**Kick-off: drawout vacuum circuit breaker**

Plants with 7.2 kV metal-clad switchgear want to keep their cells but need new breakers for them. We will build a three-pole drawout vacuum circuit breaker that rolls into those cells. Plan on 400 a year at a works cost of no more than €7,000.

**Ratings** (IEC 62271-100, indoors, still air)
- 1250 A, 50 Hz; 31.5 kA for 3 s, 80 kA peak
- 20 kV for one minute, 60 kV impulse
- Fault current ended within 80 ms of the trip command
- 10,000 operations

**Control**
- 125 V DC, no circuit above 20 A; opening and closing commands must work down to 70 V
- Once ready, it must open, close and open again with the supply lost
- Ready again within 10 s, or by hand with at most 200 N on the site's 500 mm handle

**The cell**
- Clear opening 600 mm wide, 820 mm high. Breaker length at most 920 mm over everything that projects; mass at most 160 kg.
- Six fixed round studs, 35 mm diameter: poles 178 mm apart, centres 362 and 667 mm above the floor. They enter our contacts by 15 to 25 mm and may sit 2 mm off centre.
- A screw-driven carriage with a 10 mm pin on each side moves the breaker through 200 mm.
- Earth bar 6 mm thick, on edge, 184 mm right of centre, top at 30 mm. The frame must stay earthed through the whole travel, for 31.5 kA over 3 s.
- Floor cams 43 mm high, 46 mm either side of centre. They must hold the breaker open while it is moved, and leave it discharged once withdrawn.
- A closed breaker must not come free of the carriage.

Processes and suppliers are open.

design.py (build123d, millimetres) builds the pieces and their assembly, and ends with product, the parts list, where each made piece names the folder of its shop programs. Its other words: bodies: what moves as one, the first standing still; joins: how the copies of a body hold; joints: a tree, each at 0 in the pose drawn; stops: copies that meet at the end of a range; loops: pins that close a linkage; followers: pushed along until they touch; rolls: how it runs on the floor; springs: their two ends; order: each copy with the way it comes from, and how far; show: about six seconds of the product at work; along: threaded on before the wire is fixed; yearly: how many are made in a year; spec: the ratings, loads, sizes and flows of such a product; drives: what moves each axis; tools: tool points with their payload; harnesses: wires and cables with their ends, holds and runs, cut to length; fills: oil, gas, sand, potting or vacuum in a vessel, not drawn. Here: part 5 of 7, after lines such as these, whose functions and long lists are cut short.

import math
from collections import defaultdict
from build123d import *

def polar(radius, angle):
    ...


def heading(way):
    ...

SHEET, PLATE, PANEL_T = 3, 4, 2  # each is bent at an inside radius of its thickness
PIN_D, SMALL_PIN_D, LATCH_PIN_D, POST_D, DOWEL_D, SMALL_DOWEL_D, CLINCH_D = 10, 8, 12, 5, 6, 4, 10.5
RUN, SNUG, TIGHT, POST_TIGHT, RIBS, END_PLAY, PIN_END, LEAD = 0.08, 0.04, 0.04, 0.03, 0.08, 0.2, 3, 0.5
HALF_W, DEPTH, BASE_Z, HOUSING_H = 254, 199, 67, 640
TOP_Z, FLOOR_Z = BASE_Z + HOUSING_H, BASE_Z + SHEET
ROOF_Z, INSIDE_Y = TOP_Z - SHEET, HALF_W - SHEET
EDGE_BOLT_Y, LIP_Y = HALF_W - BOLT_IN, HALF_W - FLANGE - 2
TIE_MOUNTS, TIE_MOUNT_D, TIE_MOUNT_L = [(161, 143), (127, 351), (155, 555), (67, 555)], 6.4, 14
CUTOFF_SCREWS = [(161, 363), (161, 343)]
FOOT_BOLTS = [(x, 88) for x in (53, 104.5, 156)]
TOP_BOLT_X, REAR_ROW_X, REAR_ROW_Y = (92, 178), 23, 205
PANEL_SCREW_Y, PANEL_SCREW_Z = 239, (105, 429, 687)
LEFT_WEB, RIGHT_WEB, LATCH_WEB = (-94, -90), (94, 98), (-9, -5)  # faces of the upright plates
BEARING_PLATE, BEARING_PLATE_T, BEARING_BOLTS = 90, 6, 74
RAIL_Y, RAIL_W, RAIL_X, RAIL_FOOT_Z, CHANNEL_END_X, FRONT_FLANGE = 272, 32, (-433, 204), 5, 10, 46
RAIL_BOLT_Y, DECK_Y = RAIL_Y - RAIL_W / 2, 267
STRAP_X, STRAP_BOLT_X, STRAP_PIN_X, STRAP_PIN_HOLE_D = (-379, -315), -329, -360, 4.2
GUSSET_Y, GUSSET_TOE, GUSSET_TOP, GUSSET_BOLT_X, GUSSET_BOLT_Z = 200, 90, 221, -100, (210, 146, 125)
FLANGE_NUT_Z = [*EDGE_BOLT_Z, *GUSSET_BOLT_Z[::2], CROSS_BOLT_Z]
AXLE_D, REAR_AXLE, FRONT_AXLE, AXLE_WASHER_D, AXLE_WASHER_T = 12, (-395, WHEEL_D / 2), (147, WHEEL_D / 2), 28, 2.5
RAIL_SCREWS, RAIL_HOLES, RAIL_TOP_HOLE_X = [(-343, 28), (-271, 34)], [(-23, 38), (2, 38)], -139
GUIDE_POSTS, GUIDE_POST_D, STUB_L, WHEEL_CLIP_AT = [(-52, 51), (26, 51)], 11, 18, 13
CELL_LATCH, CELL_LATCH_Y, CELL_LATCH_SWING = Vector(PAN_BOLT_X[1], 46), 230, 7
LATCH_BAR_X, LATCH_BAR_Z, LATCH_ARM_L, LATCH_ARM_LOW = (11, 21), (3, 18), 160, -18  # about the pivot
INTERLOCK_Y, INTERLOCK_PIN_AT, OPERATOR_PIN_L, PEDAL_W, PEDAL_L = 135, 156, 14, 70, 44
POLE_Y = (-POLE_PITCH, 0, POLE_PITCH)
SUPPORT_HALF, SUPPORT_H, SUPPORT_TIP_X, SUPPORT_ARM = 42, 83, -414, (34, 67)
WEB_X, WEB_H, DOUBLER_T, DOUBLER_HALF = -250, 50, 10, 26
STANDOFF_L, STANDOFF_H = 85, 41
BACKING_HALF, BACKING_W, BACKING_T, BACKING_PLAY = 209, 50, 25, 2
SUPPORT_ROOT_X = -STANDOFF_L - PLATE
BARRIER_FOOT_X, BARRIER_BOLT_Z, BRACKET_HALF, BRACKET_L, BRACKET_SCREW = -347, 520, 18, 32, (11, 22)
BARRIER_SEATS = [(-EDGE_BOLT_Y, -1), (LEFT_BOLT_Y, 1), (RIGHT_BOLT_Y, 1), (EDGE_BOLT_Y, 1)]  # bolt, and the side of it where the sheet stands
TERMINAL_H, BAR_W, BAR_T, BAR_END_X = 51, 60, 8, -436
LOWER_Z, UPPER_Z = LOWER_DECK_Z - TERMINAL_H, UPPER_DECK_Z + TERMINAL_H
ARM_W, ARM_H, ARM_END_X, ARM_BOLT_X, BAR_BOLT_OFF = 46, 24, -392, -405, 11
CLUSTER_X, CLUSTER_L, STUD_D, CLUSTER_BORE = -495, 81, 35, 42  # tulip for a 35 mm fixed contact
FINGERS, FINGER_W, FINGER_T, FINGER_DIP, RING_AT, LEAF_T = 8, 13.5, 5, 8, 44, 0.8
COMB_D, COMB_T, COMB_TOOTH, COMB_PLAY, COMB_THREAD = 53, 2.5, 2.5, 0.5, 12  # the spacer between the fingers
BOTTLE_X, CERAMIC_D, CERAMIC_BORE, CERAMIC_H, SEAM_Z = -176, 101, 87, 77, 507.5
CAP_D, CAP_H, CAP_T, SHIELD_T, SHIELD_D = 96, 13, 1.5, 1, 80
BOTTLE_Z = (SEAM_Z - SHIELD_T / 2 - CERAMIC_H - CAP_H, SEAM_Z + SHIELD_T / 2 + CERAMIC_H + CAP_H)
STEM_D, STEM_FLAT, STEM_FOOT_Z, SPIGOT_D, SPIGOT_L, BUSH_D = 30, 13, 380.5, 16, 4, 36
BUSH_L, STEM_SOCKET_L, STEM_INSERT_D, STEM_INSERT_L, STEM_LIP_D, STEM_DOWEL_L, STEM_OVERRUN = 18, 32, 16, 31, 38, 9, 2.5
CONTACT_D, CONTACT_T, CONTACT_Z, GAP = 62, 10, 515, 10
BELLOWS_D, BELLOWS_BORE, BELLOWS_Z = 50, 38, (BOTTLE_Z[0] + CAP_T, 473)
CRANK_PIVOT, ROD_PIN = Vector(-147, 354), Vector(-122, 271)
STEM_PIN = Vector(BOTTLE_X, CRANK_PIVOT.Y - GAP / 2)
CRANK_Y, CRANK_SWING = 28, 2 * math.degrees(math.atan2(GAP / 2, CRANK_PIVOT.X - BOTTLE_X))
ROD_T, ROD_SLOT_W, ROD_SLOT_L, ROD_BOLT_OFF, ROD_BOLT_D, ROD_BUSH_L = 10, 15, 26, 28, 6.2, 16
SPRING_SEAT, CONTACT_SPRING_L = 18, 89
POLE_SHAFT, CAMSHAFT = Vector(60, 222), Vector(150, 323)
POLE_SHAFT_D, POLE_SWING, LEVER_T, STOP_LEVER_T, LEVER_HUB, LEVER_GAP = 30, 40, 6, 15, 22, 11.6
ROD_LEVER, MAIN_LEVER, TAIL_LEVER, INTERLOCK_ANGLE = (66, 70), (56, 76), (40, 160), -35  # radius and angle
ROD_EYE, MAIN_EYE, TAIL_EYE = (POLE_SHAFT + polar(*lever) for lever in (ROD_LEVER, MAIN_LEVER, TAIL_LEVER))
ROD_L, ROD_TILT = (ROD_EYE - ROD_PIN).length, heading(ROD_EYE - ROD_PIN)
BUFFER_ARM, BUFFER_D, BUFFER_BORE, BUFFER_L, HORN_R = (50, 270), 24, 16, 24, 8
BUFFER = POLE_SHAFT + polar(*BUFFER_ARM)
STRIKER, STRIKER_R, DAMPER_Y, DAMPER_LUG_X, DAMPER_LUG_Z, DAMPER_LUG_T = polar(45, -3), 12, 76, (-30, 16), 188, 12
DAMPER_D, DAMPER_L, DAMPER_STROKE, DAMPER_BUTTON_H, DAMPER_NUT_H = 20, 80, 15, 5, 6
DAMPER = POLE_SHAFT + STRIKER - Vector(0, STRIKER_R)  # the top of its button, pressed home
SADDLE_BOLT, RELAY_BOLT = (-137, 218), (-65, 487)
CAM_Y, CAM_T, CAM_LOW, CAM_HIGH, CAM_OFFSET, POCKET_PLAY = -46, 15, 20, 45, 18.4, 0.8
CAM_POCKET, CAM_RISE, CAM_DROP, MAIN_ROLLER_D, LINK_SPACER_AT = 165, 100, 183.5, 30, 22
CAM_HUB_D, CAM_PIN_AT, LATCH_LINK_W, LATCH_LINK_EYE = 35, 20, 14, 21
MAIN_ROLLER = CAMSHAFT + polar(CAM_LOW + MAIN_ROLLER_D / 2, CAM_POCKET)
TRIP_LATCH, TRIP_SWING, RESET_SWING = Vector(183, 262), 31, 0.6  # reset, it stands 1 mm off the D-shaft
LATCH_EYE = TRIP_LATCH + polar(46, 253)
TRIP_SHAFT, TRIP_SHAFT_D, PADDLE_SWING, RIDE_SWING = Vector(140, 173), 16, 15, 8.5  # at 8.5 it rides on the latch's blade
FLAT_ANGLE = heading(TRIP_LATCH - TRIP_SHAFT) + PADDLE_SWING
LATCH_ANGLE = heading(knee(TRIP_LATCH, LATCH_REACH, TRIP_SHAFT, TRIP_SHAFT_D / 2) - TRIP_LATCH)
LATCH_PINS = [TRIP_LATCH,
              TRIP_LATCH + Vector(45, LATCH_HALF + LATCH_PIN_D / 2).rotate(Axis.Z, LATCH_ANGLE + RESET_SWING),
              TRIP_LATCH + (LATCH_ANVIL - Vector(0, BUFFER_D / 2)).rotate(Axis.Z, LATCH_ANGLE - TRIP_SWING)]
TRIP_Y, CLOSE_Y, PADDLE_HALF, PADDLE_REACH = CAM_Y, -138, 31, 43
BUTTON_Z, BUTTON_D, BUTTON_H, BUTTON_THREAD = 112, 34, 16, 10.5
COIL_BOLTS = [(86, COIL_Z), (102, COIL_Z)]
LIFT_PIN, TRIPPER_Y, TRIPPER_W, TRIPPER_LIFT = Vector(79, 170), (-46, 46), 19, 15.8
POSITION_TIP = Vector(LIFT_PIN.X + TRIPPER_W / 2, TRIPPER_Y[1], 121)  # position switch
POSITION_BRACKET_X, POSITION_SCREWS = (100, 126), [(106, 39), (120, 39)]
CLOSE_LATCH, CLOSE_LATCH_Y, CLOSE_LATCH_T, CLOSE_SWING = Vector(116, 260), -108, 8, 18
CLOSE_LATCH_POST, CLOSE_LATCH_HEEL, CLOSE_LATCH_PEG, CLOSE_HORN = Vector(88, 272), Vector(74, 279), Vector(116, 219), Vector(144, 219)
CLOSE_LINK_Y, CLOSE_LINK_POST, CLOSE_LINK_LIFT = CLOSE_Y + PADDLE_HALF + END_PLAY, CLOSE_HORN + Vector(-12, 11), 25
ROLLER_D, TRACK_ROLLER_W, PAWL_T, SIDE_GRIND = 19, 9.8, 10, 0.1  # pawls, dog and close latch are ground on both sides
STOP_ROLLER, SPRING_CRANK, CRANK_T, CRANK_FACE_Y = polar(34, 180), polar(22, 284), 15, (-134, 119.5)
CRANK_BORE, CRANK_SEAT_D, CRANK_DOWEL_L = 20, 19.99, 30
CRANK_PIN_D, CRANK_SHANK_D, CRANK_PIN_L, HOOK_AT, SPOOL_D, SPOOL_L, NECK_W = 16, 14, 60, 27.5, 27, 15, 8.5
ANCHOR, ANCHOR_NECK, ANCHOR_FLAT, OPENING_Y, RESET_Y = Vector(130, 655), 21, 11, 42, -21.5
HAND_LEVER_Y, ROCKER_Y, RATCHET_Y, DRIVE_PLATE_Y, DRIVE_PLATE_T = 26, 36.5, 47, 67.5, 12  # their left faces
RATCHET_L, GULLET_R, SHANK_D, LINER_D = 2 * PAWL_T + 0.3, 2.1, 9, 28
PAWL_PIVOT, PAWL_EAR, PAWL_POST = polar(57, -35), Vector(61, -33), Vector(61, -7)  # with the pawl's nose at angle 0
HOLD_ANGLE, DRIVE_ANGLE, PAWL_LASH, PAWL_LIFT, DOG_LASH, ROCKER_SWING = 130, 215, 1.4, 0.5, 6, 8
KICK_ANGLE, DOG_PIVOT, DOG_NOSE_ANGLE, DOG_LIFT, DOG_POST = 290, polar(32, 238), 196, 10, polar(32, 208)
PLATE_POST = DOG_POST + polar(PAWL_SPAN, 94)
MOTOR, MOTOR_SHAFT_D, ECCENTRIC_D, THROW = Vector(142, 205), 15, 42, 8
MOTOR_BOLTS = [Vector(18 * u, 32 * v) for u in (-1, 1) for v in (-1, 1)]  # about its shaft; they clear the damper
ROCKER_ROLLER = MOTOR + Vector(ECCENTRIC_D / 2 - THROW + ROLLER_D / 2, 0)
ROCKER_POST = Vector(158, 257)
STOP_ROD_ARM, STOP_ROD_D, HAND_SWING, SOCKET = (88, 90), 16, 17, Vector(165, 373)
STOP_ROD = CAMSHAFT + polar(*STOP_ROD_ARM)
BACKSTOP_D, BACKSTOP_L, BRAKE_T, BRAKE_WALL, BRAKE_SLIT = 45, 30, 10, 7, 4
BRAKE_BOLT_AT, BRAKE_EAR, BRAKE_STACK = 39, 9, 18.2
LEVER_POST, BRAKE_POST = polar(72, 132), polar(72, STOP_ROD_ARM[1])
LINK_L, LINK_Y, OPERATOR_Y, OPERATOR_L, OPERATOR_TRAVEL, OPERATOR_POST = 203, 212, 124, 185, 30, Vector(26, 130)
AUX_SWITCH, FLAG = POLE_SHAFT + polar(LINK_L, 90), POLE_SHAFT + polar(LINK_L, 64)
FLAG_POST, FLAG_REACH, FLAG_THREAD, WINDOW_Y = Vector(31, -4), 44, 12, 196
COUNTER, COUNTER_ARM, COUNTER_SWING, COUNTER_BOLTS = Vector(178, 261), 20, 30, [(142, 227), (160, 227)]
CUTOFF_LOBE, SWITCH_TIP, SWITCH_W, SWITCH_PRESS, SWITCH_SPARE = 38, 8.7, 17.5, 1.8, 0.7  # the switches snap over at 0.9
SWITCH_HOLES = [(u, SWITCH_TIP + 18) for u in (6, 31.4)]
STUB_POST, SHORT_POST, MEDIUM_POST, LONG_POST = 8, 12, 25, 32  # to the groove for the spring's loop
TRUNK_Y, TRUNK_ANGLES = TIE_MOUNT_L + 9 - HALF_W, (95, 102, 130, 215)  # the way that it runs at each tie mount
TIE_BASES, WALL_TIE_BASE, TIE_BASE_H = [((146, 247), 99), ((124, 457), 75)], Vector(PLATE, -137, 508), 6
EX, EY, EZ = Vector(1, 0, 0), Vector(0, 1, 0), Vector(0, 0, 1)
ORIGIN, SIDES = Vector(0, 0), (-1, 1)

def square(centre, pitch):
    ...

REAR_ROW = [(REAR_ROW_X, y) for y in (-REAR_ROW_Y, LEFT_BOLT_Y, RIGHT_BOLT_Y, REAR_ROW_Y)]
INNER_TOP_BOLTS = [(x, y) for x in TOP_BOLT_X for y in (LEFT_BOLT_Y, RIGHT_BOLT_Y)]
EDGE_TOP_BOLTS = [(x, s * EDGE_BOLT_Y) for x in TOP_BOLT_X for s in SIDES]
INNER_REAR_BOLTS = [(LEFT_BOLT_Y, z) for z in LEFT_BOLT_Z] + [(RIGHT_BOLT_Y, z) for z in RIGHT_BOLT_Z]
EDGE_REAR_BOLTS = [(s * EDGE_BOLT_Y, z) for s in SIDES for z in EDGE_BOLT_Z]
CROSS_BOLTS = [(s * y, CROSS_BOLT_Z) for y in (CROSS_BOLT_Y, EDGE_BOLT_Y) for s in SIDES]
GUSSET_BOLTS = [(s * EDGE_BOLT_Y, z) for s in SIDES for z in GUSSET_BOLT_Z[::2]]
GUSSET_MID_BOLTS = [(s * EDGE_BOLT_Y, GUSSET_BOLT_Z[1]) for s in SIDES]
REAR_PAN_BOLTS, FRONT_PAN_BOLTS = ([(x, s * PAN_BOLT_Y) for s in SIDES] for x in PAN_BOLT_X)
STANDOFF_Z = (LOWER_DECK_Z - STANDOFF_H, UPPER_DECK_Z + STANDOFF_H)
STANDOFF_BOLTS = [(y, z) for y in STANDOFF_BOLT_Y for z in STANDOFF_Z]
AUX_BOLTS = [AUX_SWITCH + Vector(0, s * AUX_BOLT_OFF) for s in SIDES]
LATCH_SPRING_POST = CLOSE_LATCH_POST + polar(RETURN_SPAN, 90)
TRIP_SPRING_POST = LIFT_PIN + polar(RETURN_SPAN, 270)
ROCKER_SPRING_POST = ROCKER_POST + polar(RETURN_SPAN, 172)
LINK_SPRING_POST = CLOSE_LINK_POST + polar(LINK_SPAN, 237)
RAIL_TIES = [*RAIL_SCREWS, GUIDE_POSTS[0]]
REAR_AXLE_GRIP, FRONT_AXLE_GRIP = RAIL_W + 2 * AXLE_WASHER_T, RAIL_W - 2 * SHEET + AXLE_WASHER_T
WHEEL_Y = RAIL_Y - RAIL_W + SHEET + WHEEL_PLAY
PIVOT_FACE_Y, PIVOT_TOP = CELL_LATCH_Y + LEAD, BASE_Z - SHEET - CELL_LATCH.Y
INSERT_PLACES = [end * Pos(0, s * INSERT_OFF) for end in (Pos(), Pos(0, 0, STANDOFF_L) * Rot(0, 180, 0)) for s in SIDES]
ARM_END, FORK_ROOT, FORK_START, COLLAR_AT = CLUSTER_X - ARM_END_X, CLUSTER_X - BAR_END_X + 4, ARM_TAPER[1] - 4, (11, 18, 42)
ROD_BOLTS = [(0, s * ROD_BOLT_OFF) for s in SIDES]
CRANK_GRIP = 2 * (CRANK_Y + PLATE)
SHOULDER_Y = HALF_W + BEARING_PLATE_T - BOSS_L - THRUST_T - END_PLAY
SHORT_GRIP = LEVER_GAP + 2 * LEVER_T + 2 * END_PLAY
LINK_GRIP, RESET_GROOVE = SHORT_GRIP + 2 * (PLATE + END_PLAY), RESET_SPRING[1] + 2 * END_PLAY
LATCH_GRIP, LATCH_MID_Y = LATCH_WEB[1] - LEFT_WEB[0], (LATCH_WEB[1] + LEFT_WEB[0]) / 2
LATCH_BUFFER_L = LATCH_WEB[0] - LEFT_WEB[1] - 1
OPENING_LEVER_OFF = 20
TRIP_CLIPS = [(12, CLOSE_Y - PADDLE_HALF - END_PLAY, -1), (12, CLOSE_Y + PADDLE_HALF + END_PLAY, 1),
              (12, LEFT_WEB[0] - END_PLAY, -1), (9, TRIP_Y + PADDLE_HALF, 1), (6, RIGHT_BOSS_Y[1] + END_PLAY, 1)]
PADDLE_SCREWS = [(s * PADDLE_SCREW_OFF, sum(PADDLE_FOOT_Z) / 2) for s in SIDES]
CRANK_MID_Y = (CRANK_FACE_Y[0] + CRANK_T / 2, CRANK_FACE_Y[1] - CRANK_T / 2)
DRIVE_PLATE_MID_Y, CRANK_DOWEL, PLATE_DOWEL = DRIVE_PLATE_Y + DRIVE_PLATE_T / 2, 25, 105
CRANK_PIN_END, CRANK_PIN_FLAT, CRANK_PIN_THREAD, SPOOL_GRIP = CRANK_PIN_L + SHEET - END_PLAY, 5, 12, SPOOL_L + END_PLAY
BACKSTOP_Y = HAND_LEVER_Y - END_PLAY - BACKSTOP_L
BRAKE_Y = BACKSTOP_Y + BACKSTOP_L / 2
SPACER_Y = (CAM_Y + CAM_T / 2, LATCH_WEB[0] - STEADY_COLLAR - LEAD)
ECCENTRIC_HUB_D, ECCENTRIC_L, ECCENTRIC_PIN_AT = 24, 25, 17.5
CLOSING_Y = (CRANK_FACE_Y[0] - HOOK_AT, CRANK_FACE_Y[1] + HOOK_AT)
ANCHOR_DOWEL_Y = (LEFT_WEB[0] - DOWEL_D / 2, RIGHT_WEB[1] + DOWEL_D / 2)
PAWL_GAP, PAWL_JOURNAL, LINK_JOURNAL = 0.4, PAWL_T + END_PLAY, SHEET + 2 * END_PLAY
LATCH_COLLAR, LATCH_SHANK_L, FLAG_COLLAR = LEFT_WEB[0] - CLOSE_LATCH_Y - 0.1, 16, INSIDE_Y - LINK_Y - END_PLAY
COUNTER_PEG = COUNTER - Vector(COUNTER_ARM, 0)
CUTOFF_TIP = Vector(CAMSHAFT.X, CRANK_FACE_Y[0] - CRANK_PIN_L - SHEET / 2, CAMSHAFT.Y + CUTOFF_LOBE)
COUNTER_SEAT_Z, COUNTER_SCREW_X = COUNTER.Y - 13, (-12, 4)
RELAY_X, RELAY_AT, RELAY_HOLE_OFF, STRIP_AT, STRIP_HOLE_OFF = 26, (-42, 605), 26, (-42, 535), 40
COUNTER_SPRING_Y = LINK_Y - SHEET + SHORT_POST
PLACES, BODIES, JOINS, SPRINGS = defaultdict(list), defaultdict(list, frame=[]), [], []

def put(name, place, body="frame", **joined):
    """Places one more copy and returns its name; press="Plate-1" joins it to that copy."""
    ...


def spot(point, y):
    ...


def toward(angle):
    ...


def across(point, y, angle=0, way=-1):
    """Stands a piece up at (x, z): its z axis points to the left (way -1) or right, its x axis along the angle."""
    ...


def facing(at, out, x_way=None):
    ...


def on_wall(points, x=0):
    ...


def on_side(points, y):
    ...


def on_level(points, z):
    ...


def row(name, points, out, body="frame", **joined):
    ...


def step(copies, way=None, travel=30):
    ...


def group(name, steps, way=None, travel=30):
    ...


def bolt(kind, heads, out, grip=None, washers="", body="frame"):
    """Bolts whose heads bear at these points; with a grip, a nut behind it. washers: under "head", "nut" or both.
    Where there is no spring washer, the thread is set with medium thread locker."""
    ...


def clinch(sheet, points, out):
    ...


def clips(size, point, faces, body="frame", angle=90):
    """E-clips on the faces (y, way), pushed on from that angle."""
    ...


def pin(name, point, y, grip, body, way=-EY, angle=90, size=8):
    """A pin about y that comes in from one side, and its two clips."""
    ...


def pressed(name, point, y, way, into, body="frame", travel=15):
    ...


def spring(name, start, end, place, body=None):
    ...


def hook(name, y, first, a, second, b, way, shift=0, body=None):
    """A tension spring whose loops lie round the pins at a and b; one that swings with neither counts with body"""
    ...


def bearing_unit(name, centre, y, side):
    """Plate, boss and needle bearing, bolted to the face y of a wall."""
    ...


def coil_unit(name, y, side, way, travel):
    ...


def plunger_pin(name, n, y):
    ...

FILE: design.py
def close_link():
    link_pin = put("Flag pin", across(CLOSE_HORN, CLOSE_Y + PADDLE_HALF, way=1), "close paddle", press="Close paddle-1")
    bar = put("Close link", across(CLOSE_HORN, CLOSE_LINK_Y + SHEET / 2), "close link")
    return [step(link_pin, -EY, 14),
            *group("close link", [step(bar), pressed("Stub post", CLOSE_LINK_POST, CLOSE_LINK_Y, 1, bar, "close link")], EY, 10),
            clips(6, CLOSE_HORN, [(CLOSE_Y + PADDLE_HALF + LINK_JOURNAL, 1)], "close paddle")]


def lift_pin(arm, y, body):
    return step(put("Lift pin", across(LIFT_PIN, y + PADDLE_HALF, way=1), body, weld=arm), EY)  # plug weld


def button_steps(name, y, body):
    back = Vector(TRIP_SHAFT.X + PADDLE_REACH, y, BUTTON_Z)
    return [step(put(f"{name} button", facing(back + EX * SHEET, EX), body), EX), *bolt("Screw M4x12", [back], -EX, body=body)]


def limit_switch(place, body, out, released=0, case="Limit switch", plunger="Switch plunger"):
    """The tip of its pressed plunger is the place's origin; it is screwed on from the side out."""
    heads = [(place * Pos(u, v)).position + out * (SWITCH_W / 2) for u, v in SWITCH_HOLES]
    return [step([put(case, place), put(plunger, place * Pos(0, -released) * Rot(-90, 0, 0), body)], out, 20),
            *bolt("Screw M4x25", heads, out)]


def latch_pin(name, point):
    return pin(name, point, LATCH_MID_Y, LATCH_GRIP, "frame", angle=0, size=9)


def fit_releases():
    check = across(LIFT_PIN - Vector(0, SMALL_PIN_D / 2), LATCH_WEB[1] + SWITCH_W / 2, way=1)
    link_off, (pivot, home, stop) = CAM_T / 2 + 0.3 + PLATE / 2, LATCH_PINS
    arm = put("Trip lever", Pos(spot(TRIP_SHAFT, TRIP_Y)), "trip shaft")
    plate = put("Close paddle", Pos(spot(TRIP_SHAFT, CLOSE_Y)), "close paddle")
    steps = [*limit_switch(check, "latch check plunger", EY, case="Check switch", plunger="Check plunger"),
             *group("trip lever", [step(arm), lift_pin(arm, TRIP_Y, "trip shaft")], EZ, 95),
             step(put("Latch buffer", across(stop, LATCH_MID_Y - LATCH_BUFFER_L / 2, way=1)), EZ, 60), *latch_pin("Latch pin", stop),
             *group("close push plate", [step(plate), lift_pin(plate, CLOSE_Y, "close paddle"),
                                         *button_steps("Close", CLOSE_Y, "close paddle"), *close_link()], -EY, 70),
             step(put("Trip shaft", across(TRIP_SHAFT, 0, FLAT_ANGLE, 1), "trip shaft"), -EY, 180),
             *(clips(size, TRIP_SHAFT, [(y, way)], "trip shaft", 180) for size, y, way in TRIP_CLIPS),
             *group("trip latch", [step(put("Trip latch", across(TRIP_LATCH, CAM_Y, LATCH_ANGLE), "trip latch")),
                                   step([put("Latch link", across(LATCH_EYE, CAM_Y + s * link_off, heading(MAIN_ROLLER - LATCH_EYE)),
                                             "latch link") for s in SIDES], EZ),
                                   *pin("Short pin", LATCH_EYE, CAM_Y, SHORT_GRIP, "latch link")], [toward(LATCH_ANGLE) * -12, EZ * 80]),
             step([put(f"{name} latch spacer", across(pivot, CAM_Y + s * (CAM_T + LEAD) / 2, way=s))
                   for name, s in zip(("Left", "Right"), SIDES)], EX),
             *latch_pin("Latch pin", pivot), *latch_pin("Reset pin", home)]
    latch = put("Close latch", across(CLOSE_LATCH, CLOSE_LATCH_Y - CLOSE_LATCH_T / 2), "close latch")
    spring_y = LEFT_WEB[0] - LONG_POST
    latch_steps = [step(latch), pressed("Medium post", CLOSE_LATCH_POST, spring_y + MEDIUM_POST, -1, latch, "close latch", 20),
                   pressed("Latch peg", CLOSE_LATCH_PEG, CLOSE_LATCH_Y - CLOSE_LATCH_T + 0.3, 1, latch, "close latch")]
    return [*steps, hook("Return spring", CLOSE_LINK_Y + STUB_POST, "frame", LINK_SPRING_POST, "close link", CLOSE_LINK_POST, -EX),
            *group("close latch", latch_steps, -EY), clips(8, CLOSE_LATCH, [(CLOSE_LATCH_Y - CLOSE_LATCH_T - 0.1, -1)]),
            hook("Return spring", spring_y, "frame", LATCH_SPRING_POST, "close latch", CLOSE_LATCH_POST, -EY),
            hook("Paddle spring", LATCH_WEB[1] + LONG_POST, "frame", TRIP_SPRING_POST, "trip shaft", LIFT_PIN, -EX)]


def fit_magnets():
    """Into the finished mechanism, as they are changed in service: the trip magnet and its paddle through the front."""
    body, axle = "trip shaft", spot(TRIP_SHAFT, TRIP_Y)
    return [*coil_unit("trip", TRIP_Y, 1, EX, 125), *coil_unit("close", CLOSE_Y, -1, -EX, 85),
            *bolt("Bolt M6x16", on_side(COIL_BOLTS, LEFT_WEB[0] - SHEET), -EY, washers="head"),
            *group("trip push plate", [step(put("Trip paddle", Pos(axle), body)), *button_steps("Trip", TRIP_Y, body)], EX, 70),
            *bolt("Screw M4x8", [axle + at for at in on_wall(PADDLE_SCREWS, PADDLE_REACH + SHEET)], EX, body=body),
            plunger_pin("trip", 1, TRIP_Y), plunger_pin("close", 2, CLOSE_Y)]


def pawl_pivot(angle):
    return CAMSHAFT + PAWL_PIVOT.rotate(Axis.Z, angle)


def fit_pawl(body, carrier, angle, lift, side):
    """A pawl on its stud, with its spring on that side of the ratchet."""
    pivot, middle = pawl_pivot(angle), RATCHET_Y + PAWL_T / 2
    pawl = put("Pawl", across(pivot, middle, angle - lift), body)
    ear, spring_y = pivot + (PAWL_EAR - PAWL_PIVOT).rotate(Axis.Z, angle - lift), middle + side * PAWL_T
    return [*group(body, [step(pawl), pressed("Short post", ear, spring_y - side * SHORT_POST, side, pawl, body)], EY, 20),
            clips(8, pivot, [(RATCHET_Y + PAWL_T + 0.1, 1)], carrier, angle - 90),
            hook("Pawl spring", spring_y, carrier, CAMSHAFT + PAWL_POST.rotate(Axis.Z, angle), body, ear, toward(angle))]


def liner(hub, body, y, side=-1):
    """A plain bush for the camshaft, pressed in flush with that side of a hub."""
    return step(put("Plain bush", across(CAMSHAFT, y, way=-side), body, press=hub), EY * side, 12)


LEVER_SPRING_Y = HAND_LEVER_Y - PAWL_T / 2


def backstop():
    """The clutch locks the drum to the camshaft when that turns back."""
    drum = put("Backstop sleeve", across(CAMSHAFT, BRAKE_Y, way=1))
    arm = put("Backstop arm", across(CAMSHAFT, BRAKE_Y, STOP_ROD_ARM[1]), clamp=drum)
    out, slit = toward(STOP_ROD_ARM[1] - 90), spot(CAMSHAFT - polar(BRAKE_BOLT_AT, STOP_ROD_ARM[1]), BRAKE_Y)
    return group("backstop", [step(drum), pressed("Roller clutch", CAMSHAFT, BACKSTOP_Y, 1, drum, travel=35), step(arm, EY),
                              step(put("Circlip", across(CAMSHAFT, BRAKE_Y + BRAKE_T / 2 + END_PLAY, way=1), clamp=drum), EY, 15),
                              step(row("Disc springs", [slit + out * BRAKE_EAR], out), out, 15),
                              *bolt("Bolt M6x50", [slit + out * (BRAKE_EAR + BRAKE_STACK)], out),
                              step(row("Lock nut", [slit - out * BRAKE_EAR], -out), -out, 15),
                              pressed("Short post", CAMSHAFT + BRAKE_POST, LEVER_SPRING_Y - SHORT_POST, 1, arm)], -EY)


def fit_camshaft():
    drive_angle, right_spring_y = DRIVE_ANGLE - PAWL_LASH, RIGHT_WEB[0] - LONG_POST
    hand = put("Hand lever", across(CAMSHAFT, HAND_LEVER_Y + PAWL_T / 2), "hand lever")
    hand_steps = [step(hand),
                  step(put("Charging socket", facing(spot(SOCKET, HAND_LEVER_Y + PAWL_T / 2), EX), "hand lever", weld=hand), EX),
                  liner(hand, "hand lever", HAND_LEVER_Y),
                  pressed("Holding stud", pawl_pivot(HOLD_ANGLE), HAND_LEVER_Y + PAWL_T, 1, hand, "hand lever"),
                  pressed("Short post", CAMSHAFT + PAWL_POST.rotate(Axis.Z, HOLD_ANGLE), RATCHET_Y - PAWL_T / 2 - SHORT_POST, 1,
                          hand, "hand lever"),
                  pressed("Short post", CAMSHAFT + LEVER_POST, LEVER_SPRING_Y + SHORT_POST, -1, hand, "hand lever"),
                  *fit_pawl("holding pawl", "hand lever", HOLD_ANGLE, 0, -1)]
    rocker = put("Rocker", across(CAMSHAFT, ROCKER_Y + PAWL_T / 2), "rocker")
    rocker_steps = [step(rocker), liner(rocker, "rocker", ROCKER_Y),
                    *(pressed("Pawl stud", p, ROCKER_Y + PAWL_T, 1, rocker, "rocker") for p in (pawl_pivot(drive_angle), ROCKER_ROLLER)),
                    *(pressed("Medium post", p, right_spring_y - MEDIUM_POST, 1, rocker, "rocker")
                      for p in (CAMSHAFT + PAWL_POST.rotate(Axis.Z, drive_angle), ROCKER_POST)),
                    step(put("Track roller", across(ROCKER_ROLLER, RATCHET_Y, way=1), "rocker"), EY, 20),
                    clips(8, ROCKER_ROLLER, [(RATCHET_Y + PAWL_T + 0.1, 1)], "rocker"),
                    *fit_pawl("drive pawl", "rocker", drive_angle, PAWL_LIFT, 1)]
    plate = put("Drive plate", across(CAMSHAFT, DRIVE_PLATE_MID_Y), "camshaft")
    dog = put("Drive dog", across(CAMSHAFT + DOG_PIVOT, DRIVE_PLATE_Y - END_PLAY - PAWL_T / 2), "drive dog")
    dog_spring_y = DRIVE_PLATE_Y + DRIVE_PLATE_T + 4
    plate_steps = [step(plate), pressed("Dog pin", CAMSHAFT + DOG_PIVOT, DRIVE_PLATE_Y, -1, plate, "camshaft"),
                   pressed("Short post", CAMSHAFT + PLATE_POST, dog_spring_y - SHORT_POST, 1, plate, "camshaft"),
                   step(dog, -EY, 15), pressed("Medium post", CAMSHAFT + DOG_POST, dog_spring_y - MEDIUM_POST, 1, dog, "drive dog", 25),
                   hook("Pawl spring", dog_spring_y, "camshaft", CAMSHAFT + PLATE_POST, "drive dog", CAMSHAFT + DOG_POST, EY)]
    cam, bar = put("Closing cam", across(CAMSHAFT, CAM_Y), "camshaft"), put("Camshaft", across(CAMSHAFT, 0), "camshaft")

    def cross_pin(y, angle, hub):
        place = facing(spot(CAMSHAFT - polar(20, angle), y), toward(angle), EY)
        return step(put("Cross pin", place, "camshaft", press=[bar, hub]), toward(angle), 42)

    wheel = put("Ratchet wheel", across(CAMSHAFT, RATCHET_Y), "ratchet")
    steps = [*group("charging gear", [step(wheel), liner(wheel, "ratchet", RATCHET_Y), liner(wheel, "ratchet", RATCHET_Y + RATCHET_L, 1),
                                      *group("drive plate", plate_steps, EY), *group("rocker", rocker_steps, -EY),
                                      *group("hand lever", hand_steps, -EY), *backstop()], [EZ * 4, EX * 130]),
             *group("closing cam", [step(cam), step(put("Cam spacer", across(CAMSHAFT, SPACER_Y[1]), "camshaft"), EY)], [EZ * 4, EX * 130]),
             *bearing_unit("right cam bearing", CAMSHAFT, RIGHT_WEB[1], 1),
             step(bar, -EY, 240), cross_pin(CAM_Y - CAM_PIN_AT, CAM_POCKET, cam), cross_pin(DRIVE_PLATE_MID_Y, PLATE_DOWEL, plate),
             *pin("Stop rod", STOP_ROD, (LEFT_WEB[0] + RIGHT_WEB[1]) / 2, RIGHT_WEB[1] - LEFT_WEB[0], "frame", size=12),
             hook("Return spring", right_spring_y, "frame", ROCKER_SPRING_POST, "rocker", ROCKER_POST, -EZ),
             hook("Return spring", LEVER_SPRING_Y, "frame", CAMSHAFT + BRAKE_POST, "hand lever", CAMSHAFT + LEVER_POST, -EX)]
    for side, middle, face in zip(SIDES, CRANK_MID_Y, CRANK_FACE_Y):
        crank = put("Spring crank", across(CAMSHAFT, middle), "camshaft")
        crank_pin = put("Crank pin", across(CAMSHAFT + SPRING_CRANK, face, way=side), "camshaft", press=crank)
        dowel = facing(spot(CAMSHAFT + SPRING_CRANK, middle) - EX * (CRANK_DOWEL_L / 2), EX)
        crank_steps = [step(crank), step(crank_pin, EY * side, 20), step(put("Crank dowel", dowel, "camshaft", press=[crank, crank_pin]), EX, 35),
                       step(put("Spring spool", across(CAMSHAFT + SPRING_CRANK, face + side * HOOK_AT), "camshaft"), EY * side, 45),
                       clips(12, CAMSHAFT + SPRING_CRANK, [(face + side * HOOK_AT + s * SPOOL_GRIP / 2, s) for s in SIDES], "camshaft")]
        if side < 0:
            roller, back = CAMSHAFT + STOP_ROLLER, face + CRANK_T
            crank_steps += [pressed("Pawl stud", roller, back, 1, crank, "camshaft"),
                            step(put("Track roller", across(roller, back + PAWL_GAP + END_PLAY, way=1), "camshaft"), EY, 20),
                            clips(8, roller, [(back + PAWL_GAP + PAWL_JOURNAL, 1)], "camshaft")]
        steps += [*group(crank.lower(), crank_steps, EY * side), cross_pin(middle, CRANK_DOWEL, crank)]
    return steps


def fit_position_switch():
    switch = limit_switch(facing(POSITION_TIP, EY, EZ), "position plunger", -EY, SWITCH_PRESS)
    return [*group("position switch", [step(put("Position bracket", Pos())), *switch], [EX * 30, EZ * 25, EX * 100]),
            *bolt("Screw M5x8", on_level(POSITION_SCREWS, BASE_Z), -EZ)]


def fit_motor():
    """It is changed through the front: backed out of the eccentric, it slides along the inner plate's slot."""
    place = across(MOTOR, RIGHT_WEB[1], way=1)
    eccentric, output = put("Eccentric", across(MOTOR, RATCHET_Y, way=1), "motor shaft"), put("Motor shaft", place, "motor shaft")
    dowel_place = facing(spot(MOTOR, RATCHET_Y + ECCENTRIC_PIN_AT) - EX * 12, EX)
    return [step(eccentric, [EZ * -16, Vector(20, 0, -20), EX * 70]), step([put("Motor case", place), output], [EY * 25.5, EX * 100]),
            *bolt("Bolt M6x12", on_side([MOTOR + p for p in MOTOR_BOLTS], RIGHT_WEB[0]), -EY),
            step(put("Eccentric pin", dowel_place, "motor shaft", press=[eccentric, output]), EX)]


def fit_damper():
    """It takes the 39 J of opening. It is set to a gauge and locked from above before the pole shaft goes in; shims set the contacts' gap."""
    place = Pos(spot(DAMPER, DAMPER_Y) - EZ * DAMPER_BUTTON_H)
    return [step([put("Damper", place), put("Damper rod", place, "damper rod")], [EZ * -30, EX * 110]),
            step(put("Damper nut", Pos(DAMPER.X, DAMPER_Y, DAMPER_LUG_Z + DAMPER_LUG_T / 2)), EZ)]


def fit_pole_shaft():
    body = "pole shaft"
    bar = put("Pole shaft", across(POLE_SHAFT, 0), body)
    pair, tail = (LEVER_GAP + LEVER_T) / 2, TAIL_LEVER[1]
    stud_faces = [(-LINK_Y, -1), (OPERATOR_Y, 1), (LINK_Y, 1)]
    levers = [*(("Rod lever", y + s * pair, ROD_LEVER[1]) for y in POLE_Y for s in SIDES),
              *(("Main lever", CAM_Y + s * pair, MAIN_LEVER[1]) for s in SIDES),
              *(("Tail lever", OPENING_Y + s * OPENING_LEVER_OFF, tail) for s in SIDES),
              *(("Tail lever", y - way * LEVER_T / 2, tail) for y, way in stud_faces),
              ("Tail lever", CLOSE_LINK_Y + LEVER_T / 2 + 0.3, INTERLOCK_ANGLE),
              ("Stop lever", DAMPER_Y, 0)]
    steps, at = [step(bar)], {}
    for name, y, angle in sorted(levers, key=lambda entry: abs(entry[1])):  # MIG fillets, from the middle outward
        at[y] = put(name, across(POLE_SHAFT, y, angle), body, weld=bar)
        steps.append(step(at[y], EY * math.copysign(1, y), HALF_W + 20 - abs(y)))
    link_off, lean = (SHORT_GRIP + PLATE) / 2, heading(MAIN_ROLLER - MAIN_EYE)
    spacer = put("Link spacer", across(MAIN_EYE + polar(LINK_SPACER_AT, lean), CAM_Y), "main link")
    steps += [*(step(put("Link stud", across(TAIL_EYE, y, way=way), body, press=at[y - way * LEVER_T / 2]), EY * -way, 14)
                for y, way in stud_faces),
              pressed("Opening pin", TAIL_EYE, OPENING_Y, -1, [at[OPENING_Y + s * OPENING_LEVER_OFF] for s in SIDES], body, 50),
              *group("main link", [step(spacer), *(step(put("Main link", across(MAIN_EYE, CAM_Y + s * link_off, lean), "main link",
                                                            press=spacer), EY * s) for s in SIDES)], EZ),
              *pin("Link pin", MAIN_EYE, CAM_Y, LINK_GRIP, body, [EY * -48])]
    for side in SIDES:
        steps += [pressed("Inner ring", POLE_SHAFT, side * SHOULDER_Y, side, bar, body, 30),
                  step(put("Thrust washer", across(POLE_SHAFT, side * SHOULDER_Y, way=side), body), EY * side)]
    buffer_place = across(BUFFER, RIGHT_WEB[0])
    anchor = put("Anchor bar", across(ANCHOR, 0, way=1))
    return [step(put("Main roller", across(MAIN_ROLLER, CAM_Y + CAM_T / 2), "main roller"), toward(150), 40),
            *group("pole shaft", steps, -EX, 140), *pin("Link pin", MAIN_ROLLER, CAM_Y, LINK_GRIP, "main link", EY),
            *group("buffer", [step(put("Buffer sleeve", buffer_place)), step(put("Buffer", buffer_place), -EY)], toward(240), 30),
            *bolt("Bolt M10x40", [spot(BUFFER, RIGHT_WEB[1])], EY, BUFFER_L + PLATE, "nut"),
            step(anchor, -EY, 280),
            step([put("Cross pin", facing(spot(ANCHOR, y) - EX * 20, EX), press=anchor) for y in ANCHOR_DOWEL_Y], EX, 40),
            hook("Reset spring", RESET_Y, "frame", LATCH_PINS[1], "main link", MAIN_ROLLER, [toward(210) * 14, toward(120) * 400], -0.5)]


def fit_opening_spring():
    """Once the pole shaft lies in its bearings."""
    return hook("Opening spring", OPENING_Y, "frame", ANCHOR, "pole shaft", TAIL_EYE, -EX, -3.5)


def fit_closing_springs():
    """Through the front of the finished housing. They are hooked with the cranks at bottom dead centre; drawn charged"""
    return [hook("Closing spring", y, "frame", ANCHOR, "camshaft", CAMSHAFT + SPRING_CRANK, EX) for y in CLOSING_Y]


def link_place(end, y, way):
    """From a tail lever's stud, on the face y, toward a point."""
    return across(TAIL_EYE, y + way * LINK_JOURNAL / 2, heading(end - TAIL_EYE))


def link_clip(y, way):
    return clips(6, TAIL_EYE, [(y + way * LINK_JOURNAL, way)], "pole shaft")


def fit_operator():
    body, place = "cell switch operator", link_place(OPERATOR_POST, OPERATOR_Y, 1)
    bar = put("Cell switch operator", place, body)
    pins = [step(put("Operator pin", place * facing(Vector(along, 0, s * SHEET / 2), EZ * s), body, weld=bar), EY * -s)
            for along, s in zip((INTERLOCK_PIN_AT, OPERATOR_L), SIDES)]
    return [*group(body, [step(bar), *pins], [EY * 11, EZ * 67, EX * -60]), link_clip(OPERATOR_Y, 1)]


def fit_indicators():
    pin_at, ends = CAMSHAFT + SPRING_CRANK, [y + s * CRANK_PIN_L for s, y in zip(SIDES, CRANK_FACE_Y)]
    steps = [step(put("Cutoff cam", across(pin_at, ends[0]), "camshaft"), -EY),
             step(put("Spring flag", Pos(spot(pin_at, ends[1])), "camshaft"), EY)]
    for side, y in zip(SIDES, ends):
        steps += bolt("Bolt M6x12", [spot(pin_at, y + side * SHEET)], EY * side, washers="head", body="camshaft")
    crank_pin = AUX_SWITCH + polar(*TAIL_LEVER)
    return [*steps,
            step([put("Auxiliary switch", across(AUX_SWITCH, LEFT_WEB[0])),
                  put("Auxiliary crank", across(AUX_SWITCH, LEFT_WEB[0], TAIL_LEVER[1]), "auxiliary switch")], -EY),
            *bolt("Bolt M6x12", on_side(AUX_BOLTS, LEFT_WEB[1]), EY),
            step(put("Switch link", link_place(crank_pin, -LINK_Y, -1), "auxiliary link"), -EY, 11), link_clip(-LINK_Y, -1),
            clips(6, crank_pin, [(-LINK_Y - LINK_JOURNAL, -1)], "auxiliary switch"), *fit_operator()]


def side_nuts(sheet, side):
    y = side * EDGE_BOLT_Y
    return [step(sheet), clinch(sheet, on_wall([(y, z) for z in FLANGE_NUT_Z], PLATE + SHEET), EX),
            clinch(sheet, on_level([(x, y) for x in TOP_BOLT_X], ROOF_Z - SHEET), -EZ),
            clinch(sheet, on_side(square(POLE_SHAFT, BEARING_BOLTS), side * INSIDE_Y), EY * -side),
            step(row("Panel nut", on_wall([(side * PANEL_SCREW_Y, z) for z in PANEL_SCREW_Z], DEPTH - SHEET), -EX, press=sheet), -EX, 5)]


WHEELS = [(f"{name} {end} wheel", axle, side) for side, name in zip(SIDES, ("left", "right"))
          for end, axle in (("rear", REAR_AXLE), ("front", FRONT_AXLE))]


def wheel_unit(body, axle, side, way):
    place = across(axle, side * WHEEL_Y, way=side)
    wheel = put("Wheel", place, body)
    return group(body, [step(wheel), step(put("Wheel bush", place, body, press=wheel), EY * side)], way, 50)


def rail_unit(name, side):
    """A rail with its spacers, guide posts, axles and wheels."""
    out, outer, inside, inner = EY * side, RAIL_Y, RAIL_Y - SHEET, RAIL_Y - RAIL_W
    channel = put(f"{name} rail", Pos(0, side * outer))
    angle = put(f"{name} front rail", Pos(0, side * outer), weld=channel)
    cheek = put("Rail cheek", across(ORIGIN, side * (inner + SHEET / 2)), weld=channel)
    rear, front = (wheel for wheel in WHEELS if wheel[2] == side)

    def on_axle(kind, axle, y, way, **joined):
        return put(kind, across(axle, side * y, 90, side * way), **joined)

    axle = on_axle("Rear axle", REAR_AXLE, RAIL_BOLT_Y, 1)
    stub_axle = on_axle("Front axle", FRONT_AXLE, inside, 1, weld=angle)
    return [step(channel), step(angle, EX), step(stub_axle, -out), step(cheek, -out),  # MIG: the butt from inside, the axle's flange, the tabs
            clinch(channel, [Vector(STRAP_BOLT_X, side * RAIL_BOLT_Y, BASE_Z - SHEET)], -EZ),
            step(row("Rail spacer", on_side(RAIL_TIES, side * inside), -out), -EZ, 55),
            step(row("Guide post", on_side(GUIDE_POSTS, side * outer), out), out),
            *bolt("Bolt M6x35", on_side(RAIL_SCREWS, side * inner), -out),
            *bolt("Bolt M6x50", on_side(GUIDE_POSTS[:1], side * inner), -out),
            *bolt("Bolt M6x12", on_side(GUIDE_POSTS[1:], side * inside), -out),
            *(step(on_axle("Axle washer", REAR_AXLE, inside - k * AXLE_WASHER_T, -1), -EZ, 40) for k in range(2)),
            *wheel_unit(*rear, -EZ), step(axle, out, 45),
            *(step(on_axle("Axle washer", REAR_AXLE, y, way), out * way) for y, way in ((outer, 1), (inner, -1))),
            step([on_axle("Axle clip", REAR_AXLE, RAIL_BOLT_Y + s * REAR_AXLE_GRIP / 2, s, clamp=axle) for s in SIDES], EZ, 20),
            *wheel_unit(*front, -out), step(on_axle("Axle washer", FRONT_AXLE, inside - FRONT_AXLE_GRIP, 1), -out),
            step(on_axle("Axle clip", FRONT_AXLE, inside - FRONT_AXLE_GRIP, -1, clamp=stub_axle), EZ, 20)]

def fit_sides():
    left, right = put("Left side sheet", Pos(0, -HALF_W)), put("Right side sheet", Pos(0, HALF_W))
    left_steps = [*side_nuts(left, -1),
                  step([put("Tie mount", across(p, -HALF_W, a - 90), snap=left) for p, a in zip(TIE_MOUNTS, TRUNK_ANGLES)], -EY, 20),
                  step([put("Tie base", across(p, -INSIDE_Y, angle, 1), glue=left) for p, angle in TIE_BASES], EY),
                  step(put("Cutoff bracket", Pos(0, -INSIDE_Y)), EY), *bolt("Bolt M6x12", on_side(CUTOFF_SCREWS, -HALF_W), -EY),
                  *limit_switch(facing(CUTOFF_TIP, -EX, -EY), "cutoff plunger", EX)]
    flag, flag_pin = put("Contact flag", across(FLAG, LINK_Y), "contact flag"), FLAG + polar(*TAIL_LEVER)
    flag_steps = [step(flag), step(put("Flag pin", across(flag_pin, LINK_Y, way=1), "contact flag", press=flag), -EY, 14),
                  pressed("Short post", FLAG + FLAG_POST, LINK_Y - SHEET, 1, flag, "contact flag")]
    counter = across(COUNTER, WINDOW_Y, way=1)
    right_steps = [*side_nuts(right, 1), step(put("Flag stud", across(FLAG, INSIDE_Y)), -EY),
                   *bolt("Bolt M6x12", [spot(FLAG, HALF_W)], EY), *group("contact flag", flag_steps, -EY),
                   clips(6, FLAG, [(INSIDE_Y - FLAG_COLLAR - LINK_JOURNAL, -1)]),
                   step(put("Counter bracket", Pos(0, INSIDE_Y)), -EY), *bolt("Screw M5x8", on_side(COUNTER_BOLTS, HALF_W), EY),
                   step([put("Counter", counter), put("Counter arm", counter, "counter arm")], EZ),
                   *bolt("Screw M4x8", [Vector(COUNTER.X + x, WINDOW_Y, COUNTER_SEAT_Z - SHEET) for x in COUNTER_SCREW_X], -EZ),
                   hook("Counter spring", COUNTER_SPRING_Y, "contact flag", FLAG + FLAG_POST, "counter arm", COUNTER_PEG, -EX, body="frame"),
                   step(put("Switch link", link_place(flag_pin, LINK_Y, 1), "flag link"), EY, 11),
                   clips(6, flag_pin, [(LINK_Y + LINK_JOURNAL, 1)], "contact flag")]
    steps = [*group("left side", left_steps, -EY, 70), *group("right side", right_steps, EY, 90), link_clip(LINK_Y, 1)]
    for side, name in zip(SIDES, ("Left", "Right")):
        steps += [*group(f"{name.lower()} rail", rail_unit(name, side), [EZ * -15, EY * (60 * side)]),
                  *bolt("Bolt M8x16", on_side(FOOT_BOLTS, side * (HALF_W + SHEET)), EY * side),
                  *bearing_unit(f"{name.lower()} pole bearing", POLE_SHAFT, side * HALF_W, side)]
    return [*steps, step(row("Nut M8", on_level(REAR_PAN_BOLTS, BASE_Z - SHEET), -EZ), -EZ, 12)]


def fit_rear_and_top():
    relays = [step(put("Relay bracket", Pos()))]
    for name, (y, z), off in (("Relay", RELAY_AT, RELAY_HOLE_OFF), ("Terminal strip", STRIP_AT, STRIP_HOLE_OFF)):
        relays += [step(put(name, facing(Vector(RELAY_X, y, z), EX)), EX),
                   *bolt("Screw M4x8", on_wall([(y + s * off, z) for s in SIDES], RELAY_X + SHEET), EX)]
    sheet = put("Rear wall", Pos())
    wall = [step(sheet), clinch(sheet, on_wall(GUSSET_MID_BOLTS, PLATE), EX), clinch(sheet, on_level(REAR_ROW, ROOF_Z - PLATE), -EZ),
            step(put("Tie base", facing(WALL_TIE_BASE, EX), glue=sheet), EX),
            *fit_standoffs(), step(put("Shaft saddle", across(POLE_SHAFT, SADDLE_BOLT[0])), EX),
            *bolt("Bolt M8x16", on_wall([SADDLE_BOLT]), -EX),
            *group("relay bracket", relays, EX), *bolt("Bolt M8x16", on_wall([RELAY_BOLT]), -EX, PLATE + SHEET)]
    return [*group("rear wall", wall, -EX, 90),
            step([put("Barrier bracket", facing(Vector(0, y, BARRIER_BOLT_Z), -EX, EZ * s)) for y, s in BARRIER_SEATS], -EX),
            *bolt("Bolt M8x16", on_wall([p for p in EDGE_REAR_BOLTS + INNER_REAR_BOLTS if p[1] != BARRIER_BOLT_Z]), -EX),
            *bolt("Bolt M8x16", on_wall([(y, BARRIER_BOLT_Z) for y, _ in BARRIER_SEATS], -SHEET), -EX),
            step(put("Top plate", Pos(0, 0, ROOF_Z)), EZ, 50),
            *bolt("Bolt M8x16", on_level(REAR_ROW + INNER_TOP_BOLTS + EDGE_TOP_BOLTS, TOP_Z), EZ)]


def fit_base():
    strap = put("Cross strap", Pos(0, 0, BASE_Z))
    steps = [step(put("Cross plate", Pos(0, 0, BASE_Z)), -EX), *bolt("Bolt M8x20", on_wall(CROSS_BOLTS, -SHEET), -EX),
             step([put("Left gusset", Pos(0, -GUSSET_Y)), put("Right gusset", Pos(0, GUSSET_Y))], -EX),
             *bolt("Bolt M8x20", on_wall(GUSSET_BOLTS + GUSSET_MID_BOLTS, -SHEET), -EX),
             *bolt("Bolt M8x20", [Vector(GUSSET_BOLT_X, s * RAIL_BOLT_Y, FLOOR_Z + SHEET) for s in SIDES], EZ, 3 * SHEET),
             *group("cross strap", [step(strap), clinch(strap, on_level([(BARRIER_FOOT_X, y) for y, _ in BARRIER_SEATS], BASE_Z), -EZ)], EZ),
             *bolt("Bolt M8x16", [Vector(STRAP_BOLT_X, s * RAIL_BOLT_Y, FLOOR_Z) for s in SIDES], EZ),
             step([put("Barrier bracket", facing(Vector(BARRIER_FOOT_X, y, FLOOR_Z), EZ, EX * s)) for y, s in BARRIER_SEATS], EZ),
             *bolt("Bolt M8x16", [Vector(BARRIER_FOOT_X, y, FLOOR_Z + SHEET) for y, _ in BARRIER_SEATS], EZ),
             step([put("Small dowel", Pos(STRAP_PIN_X, s * RAIL_BOLT_Y, BASE_Z - 4), press=strap) for s in SIDES], EZ)]
    body, pedal = "cell latch", CELL_LATCH + Vector(LATCH_BAR_X[1], sum(LATCH_BAR_Z) / 2)
    bar = put("Latch bar", facing(spot(CELL_LATCH, 0), EZ, -EY), body)
    bail = [step(bar), step(put("Interlock arm", across(CELL_LATCH, INTERLOCK_Y), body, weld=bar), -EZ),
            step([put("Cell latch", across(CELL_LATCH, s * (CELL_LATCH_Y - SHEET / 2)), body, weld=bar) for s in SIDES], -EZ),
            step(put("Latch pedal", Pos(spot(pedal, INTERLOCK_Y)), body, weld=bar), EX),
            *(step(put("Cell latch pivot", facing(spot(CELL_LATCH, s * PIVOT_FACE_Y), EZ, EY * s)), EY * s, 10) for s in SIDES)]
    return [*steps, *group(body, bail, -EZ, 60),
            *(step(row("Bolt M8x16", [head], EZ), [EZ * 36, EY * (-30 * side), EX * 40])
              for side, head in zip(SIDES, on_level(FRONT_PAN_BOLTS, FLOOR_Z))),
            *(s for side in SIDES for s in bolt("Bolt M8x16", [spot(CELL_LATCH, side * RAIL_Y)], EY * side))]


def fit_standoffs():
    steps = []
    for y in POLE_Y:
        for z in STANDOFF_Z:
            place = facing(Vector(0, y, z), -EX, EZ)
            standoff = put("Standoff", place)
            inserts = [put("Standoff insert", place * at, overmould=standoff) for at in INSERT_PLACES]
            steps += group(standoff.lower(), [step(inserts), step(standoff, EZ, 60)], -EX)
    return [*steps, step(row("Backing bar", on_wall([(0, z) for z in STANDOFF_Z], PLATE), EX), EX, 40),
            *bolt("Bolt M10x45", on_wall(STANDOFF_BOLTS, PLATE + BACKING_T), EX)]


def support(y, deck_z, up):
    """Two sides, deck, bridge, end and doubler, and a web in the lower one; TIG welded at the tabs and corners."""
    place = Pos(0, y, deck_z) * Rot(90 - 90 * up, 0, 0)
    deck, root = put("Support deck", place), place * facing(Vector(SUPPORT_ROOT_X, 0, STANDOFF_H), EX)
    sides = [put("Support side", place * across(ORIGIN, s * (SUPPORT_HALF - SHEET / 2)), weld=deck) for s in SIDES]
    end = put("Support end", root, weld=sides)
    steps = [step(deck), *(step(name, EY * (s * up)) for s, name in zip(SIDES, sides)),
             step(put("Support bridge", place * Pos(ARM_BOLT_X, 0, TERMINAL_H + ARM_H / 2), weld=sides), EZ * up),
             step(put("Support doubler", root, weld=[*sides, end]), EX), step(end, EX)]
    if up < 0:
        steps.append(step(put("Support web", place * Pos(0, 0, WEB_H), weld=sides), EZ, 60))
    return steps


def interrupter(n, y):
    """Stacked from the lower cap up, and brazed shut in the vacuum furnace; degreasing and bake-out count with the braze"""
    def upright(z):
        return Pos(BOTTLE_X, y, z)

    def hanging(z):
        return upright(z) * Rot(180, 0, 0)

    (low, high), body = BOTTLE_Z, f"stem {n}"
    lower_cap = put("Lower cap", upright(low))
    lower_shield = put("Lower shield", upright(low + CAP_T), braze=lower_cap)
    bellows = spring("Bellows", ("frame", upright(BELLOWS_Z[0]).position), (body, upright(BELLOWS_Z[1]).position), upright(BELLOWS_Z[0]))
    JOINS.append([bellows, lower_cap, "braze"])  # its other end is brazed to the moving stem's shield
    stem = put("Moving stem", upright(STEM_FOOT_Z), body)
    moving = [step(stem), step(put("Bellows shield", hanging(BELLOWS_Z[1] + SHIELD_T), body, braze=stem), -EZ, 100),
              step(put("Contact", hanging(CONTACT_Z - GAP), body, braze=stem), EZ),
              step(put("Stem insert", hanging(STEM_FOOT_Z + STEM_SOCKET_L), body, braze=stem), -EZ, 35)]
    lower_tube = put("Ceramic tube", upright(low + CAP_H), braze=lower_cap)
    flange = put("Shield flange", upright(SEAM_Z), braze=lower_tube)
    shield = put("Vapour shield", upright(SEAM_Z), braze=flange)
    upper_tube = put("Ceramic tube", hanging(high - CAP_H), braze=flange)
    upper_cap = put("Upper cap", hanging(high), braze=upper_tube)
    fixed_stem = put("Fixed stem", upright(CONTACT_Z + CONTACT_T), braze=upper_cap)
    fixed = [step(upper_cap), step(put("Upper shield", hanging(high - CAP_T), braze=upper_cap), -EZ), step(fixed_stem, -EZ, 100),
             step(put("Fixed contact", upright(CONTACT_Z), braze=fixed_stem), -EZ),
             step(put("Stem insert", upright(UPPER_Z - BAR_T / 2 - STEM_SOCKET_L), braze=fixed_stem), EZ, 35)]
    return [step(lower_cap), step(lower_shield, EZ), step(bellows, EZ), *group(f"moving contact {n}", moving, EZ, 100),
            step(lower_tube, EZ, 90), step(flange, EZ), step(shield, EZ, 60), step(upper_tube, EZ, 60),
            *group(f"fixed contact {n}", fixed, EZ, 80)]


def rod_place(y, along=0):
    return across(ROD_PIN + polar(along, ROD_TILT), y, ROD_TILT)


def pole_drive(n, y):
    rod, retainer, crank = f"rod {n}", f"retainer {n}", f"bell crank {n}"
    seats, along = ROD_T / 2 + SHEET, toward(ROD_TILT)
    seat, head = (rod_place(y, -SPRING_SEAT - k * CONTACT_SPRING_L).position for k in (0, 1))
    heads = [spot(ROD_PIN + Vector(p).rotate(Axis.Z, ROD_TILT), y + seats) for p in ROD_BOLTS]
    rod_pin, stem_pin = put("Rod pin", across(ROD_PIN, y), crank), put("Stem pin", across(STEM_PIN, y), crank)
    return [step(put("Drive rod", rod_place(y), rod)),
            *(step(put("Spring seat", rod_place(y + s * (seats - SHEET / 2)), rod), EY * s) for s in SIDES),
            *bolt("Bolt M6x25", heads, EY, 2 * seats, "nut", rod),
            step(put("Rod bush", rod_place(y + ROD_BUSH_L / 2), retainer), EY),
            step(spring("Contact spring", (rod, seat), (retainer, head), facing(seat, -along)), -along),
            step([put("Spring retainer", rod_place(y + s * (seats + END_PLAY + SHEET / 2)), retainer) for s in SIDES], -along, 130),
            step([put("Rod bush", across(ROD_PIN, y + s * (CRANK_Y - 0.4), way=-s), crank) for s in SIDES], along, 20),
            *group(crank, [step(stem_pin), *(step(put("Bell crank", across(CRANK_PIVOT, y + s * (CRANK_Y + PLATE / 2)), crank,
                                                      press=stem_pin), EY * s) for s in SIDES)], EZ, 70),
            step(rod_pin, -EY, 80),
            *(step(put("Square clip", across(ROD_PIN, y + s * CRANK_GRIP / 2, 8, s), crank, clamp=rod_pin), EY * s, 10) for s in SIDES)]


def terminal(name, y, z):
    """Contact arm with its finger cluster."""
    place = facing(Vector(CLUSTER_X, y, z), -EX, -EY)
    steps = [step(put("Contact arm", place)), step(put("Finger spacer", place * Pos(0, 0, COLLAR_AT[2])), -EX),
             *bolt("Bolt M6x12", [Vector(CLUSTER_X - COLLAR_AT[2] - COMB_T, y, z)], -EX)]
    for k in range(FINGERS):
        spoke = place * Rot(0, 0, 360 * k / FINGERS)
        steps += [step(put(kind, spoke), Plane(spoke).x_dir, 15) for kind in ("Contact finger", "Finger spring")]
    return group(name, [*steps, step(put("Cluster ring", place * Pos(0, 0, RING_AT)), -EX, 45)], -EX, 50)
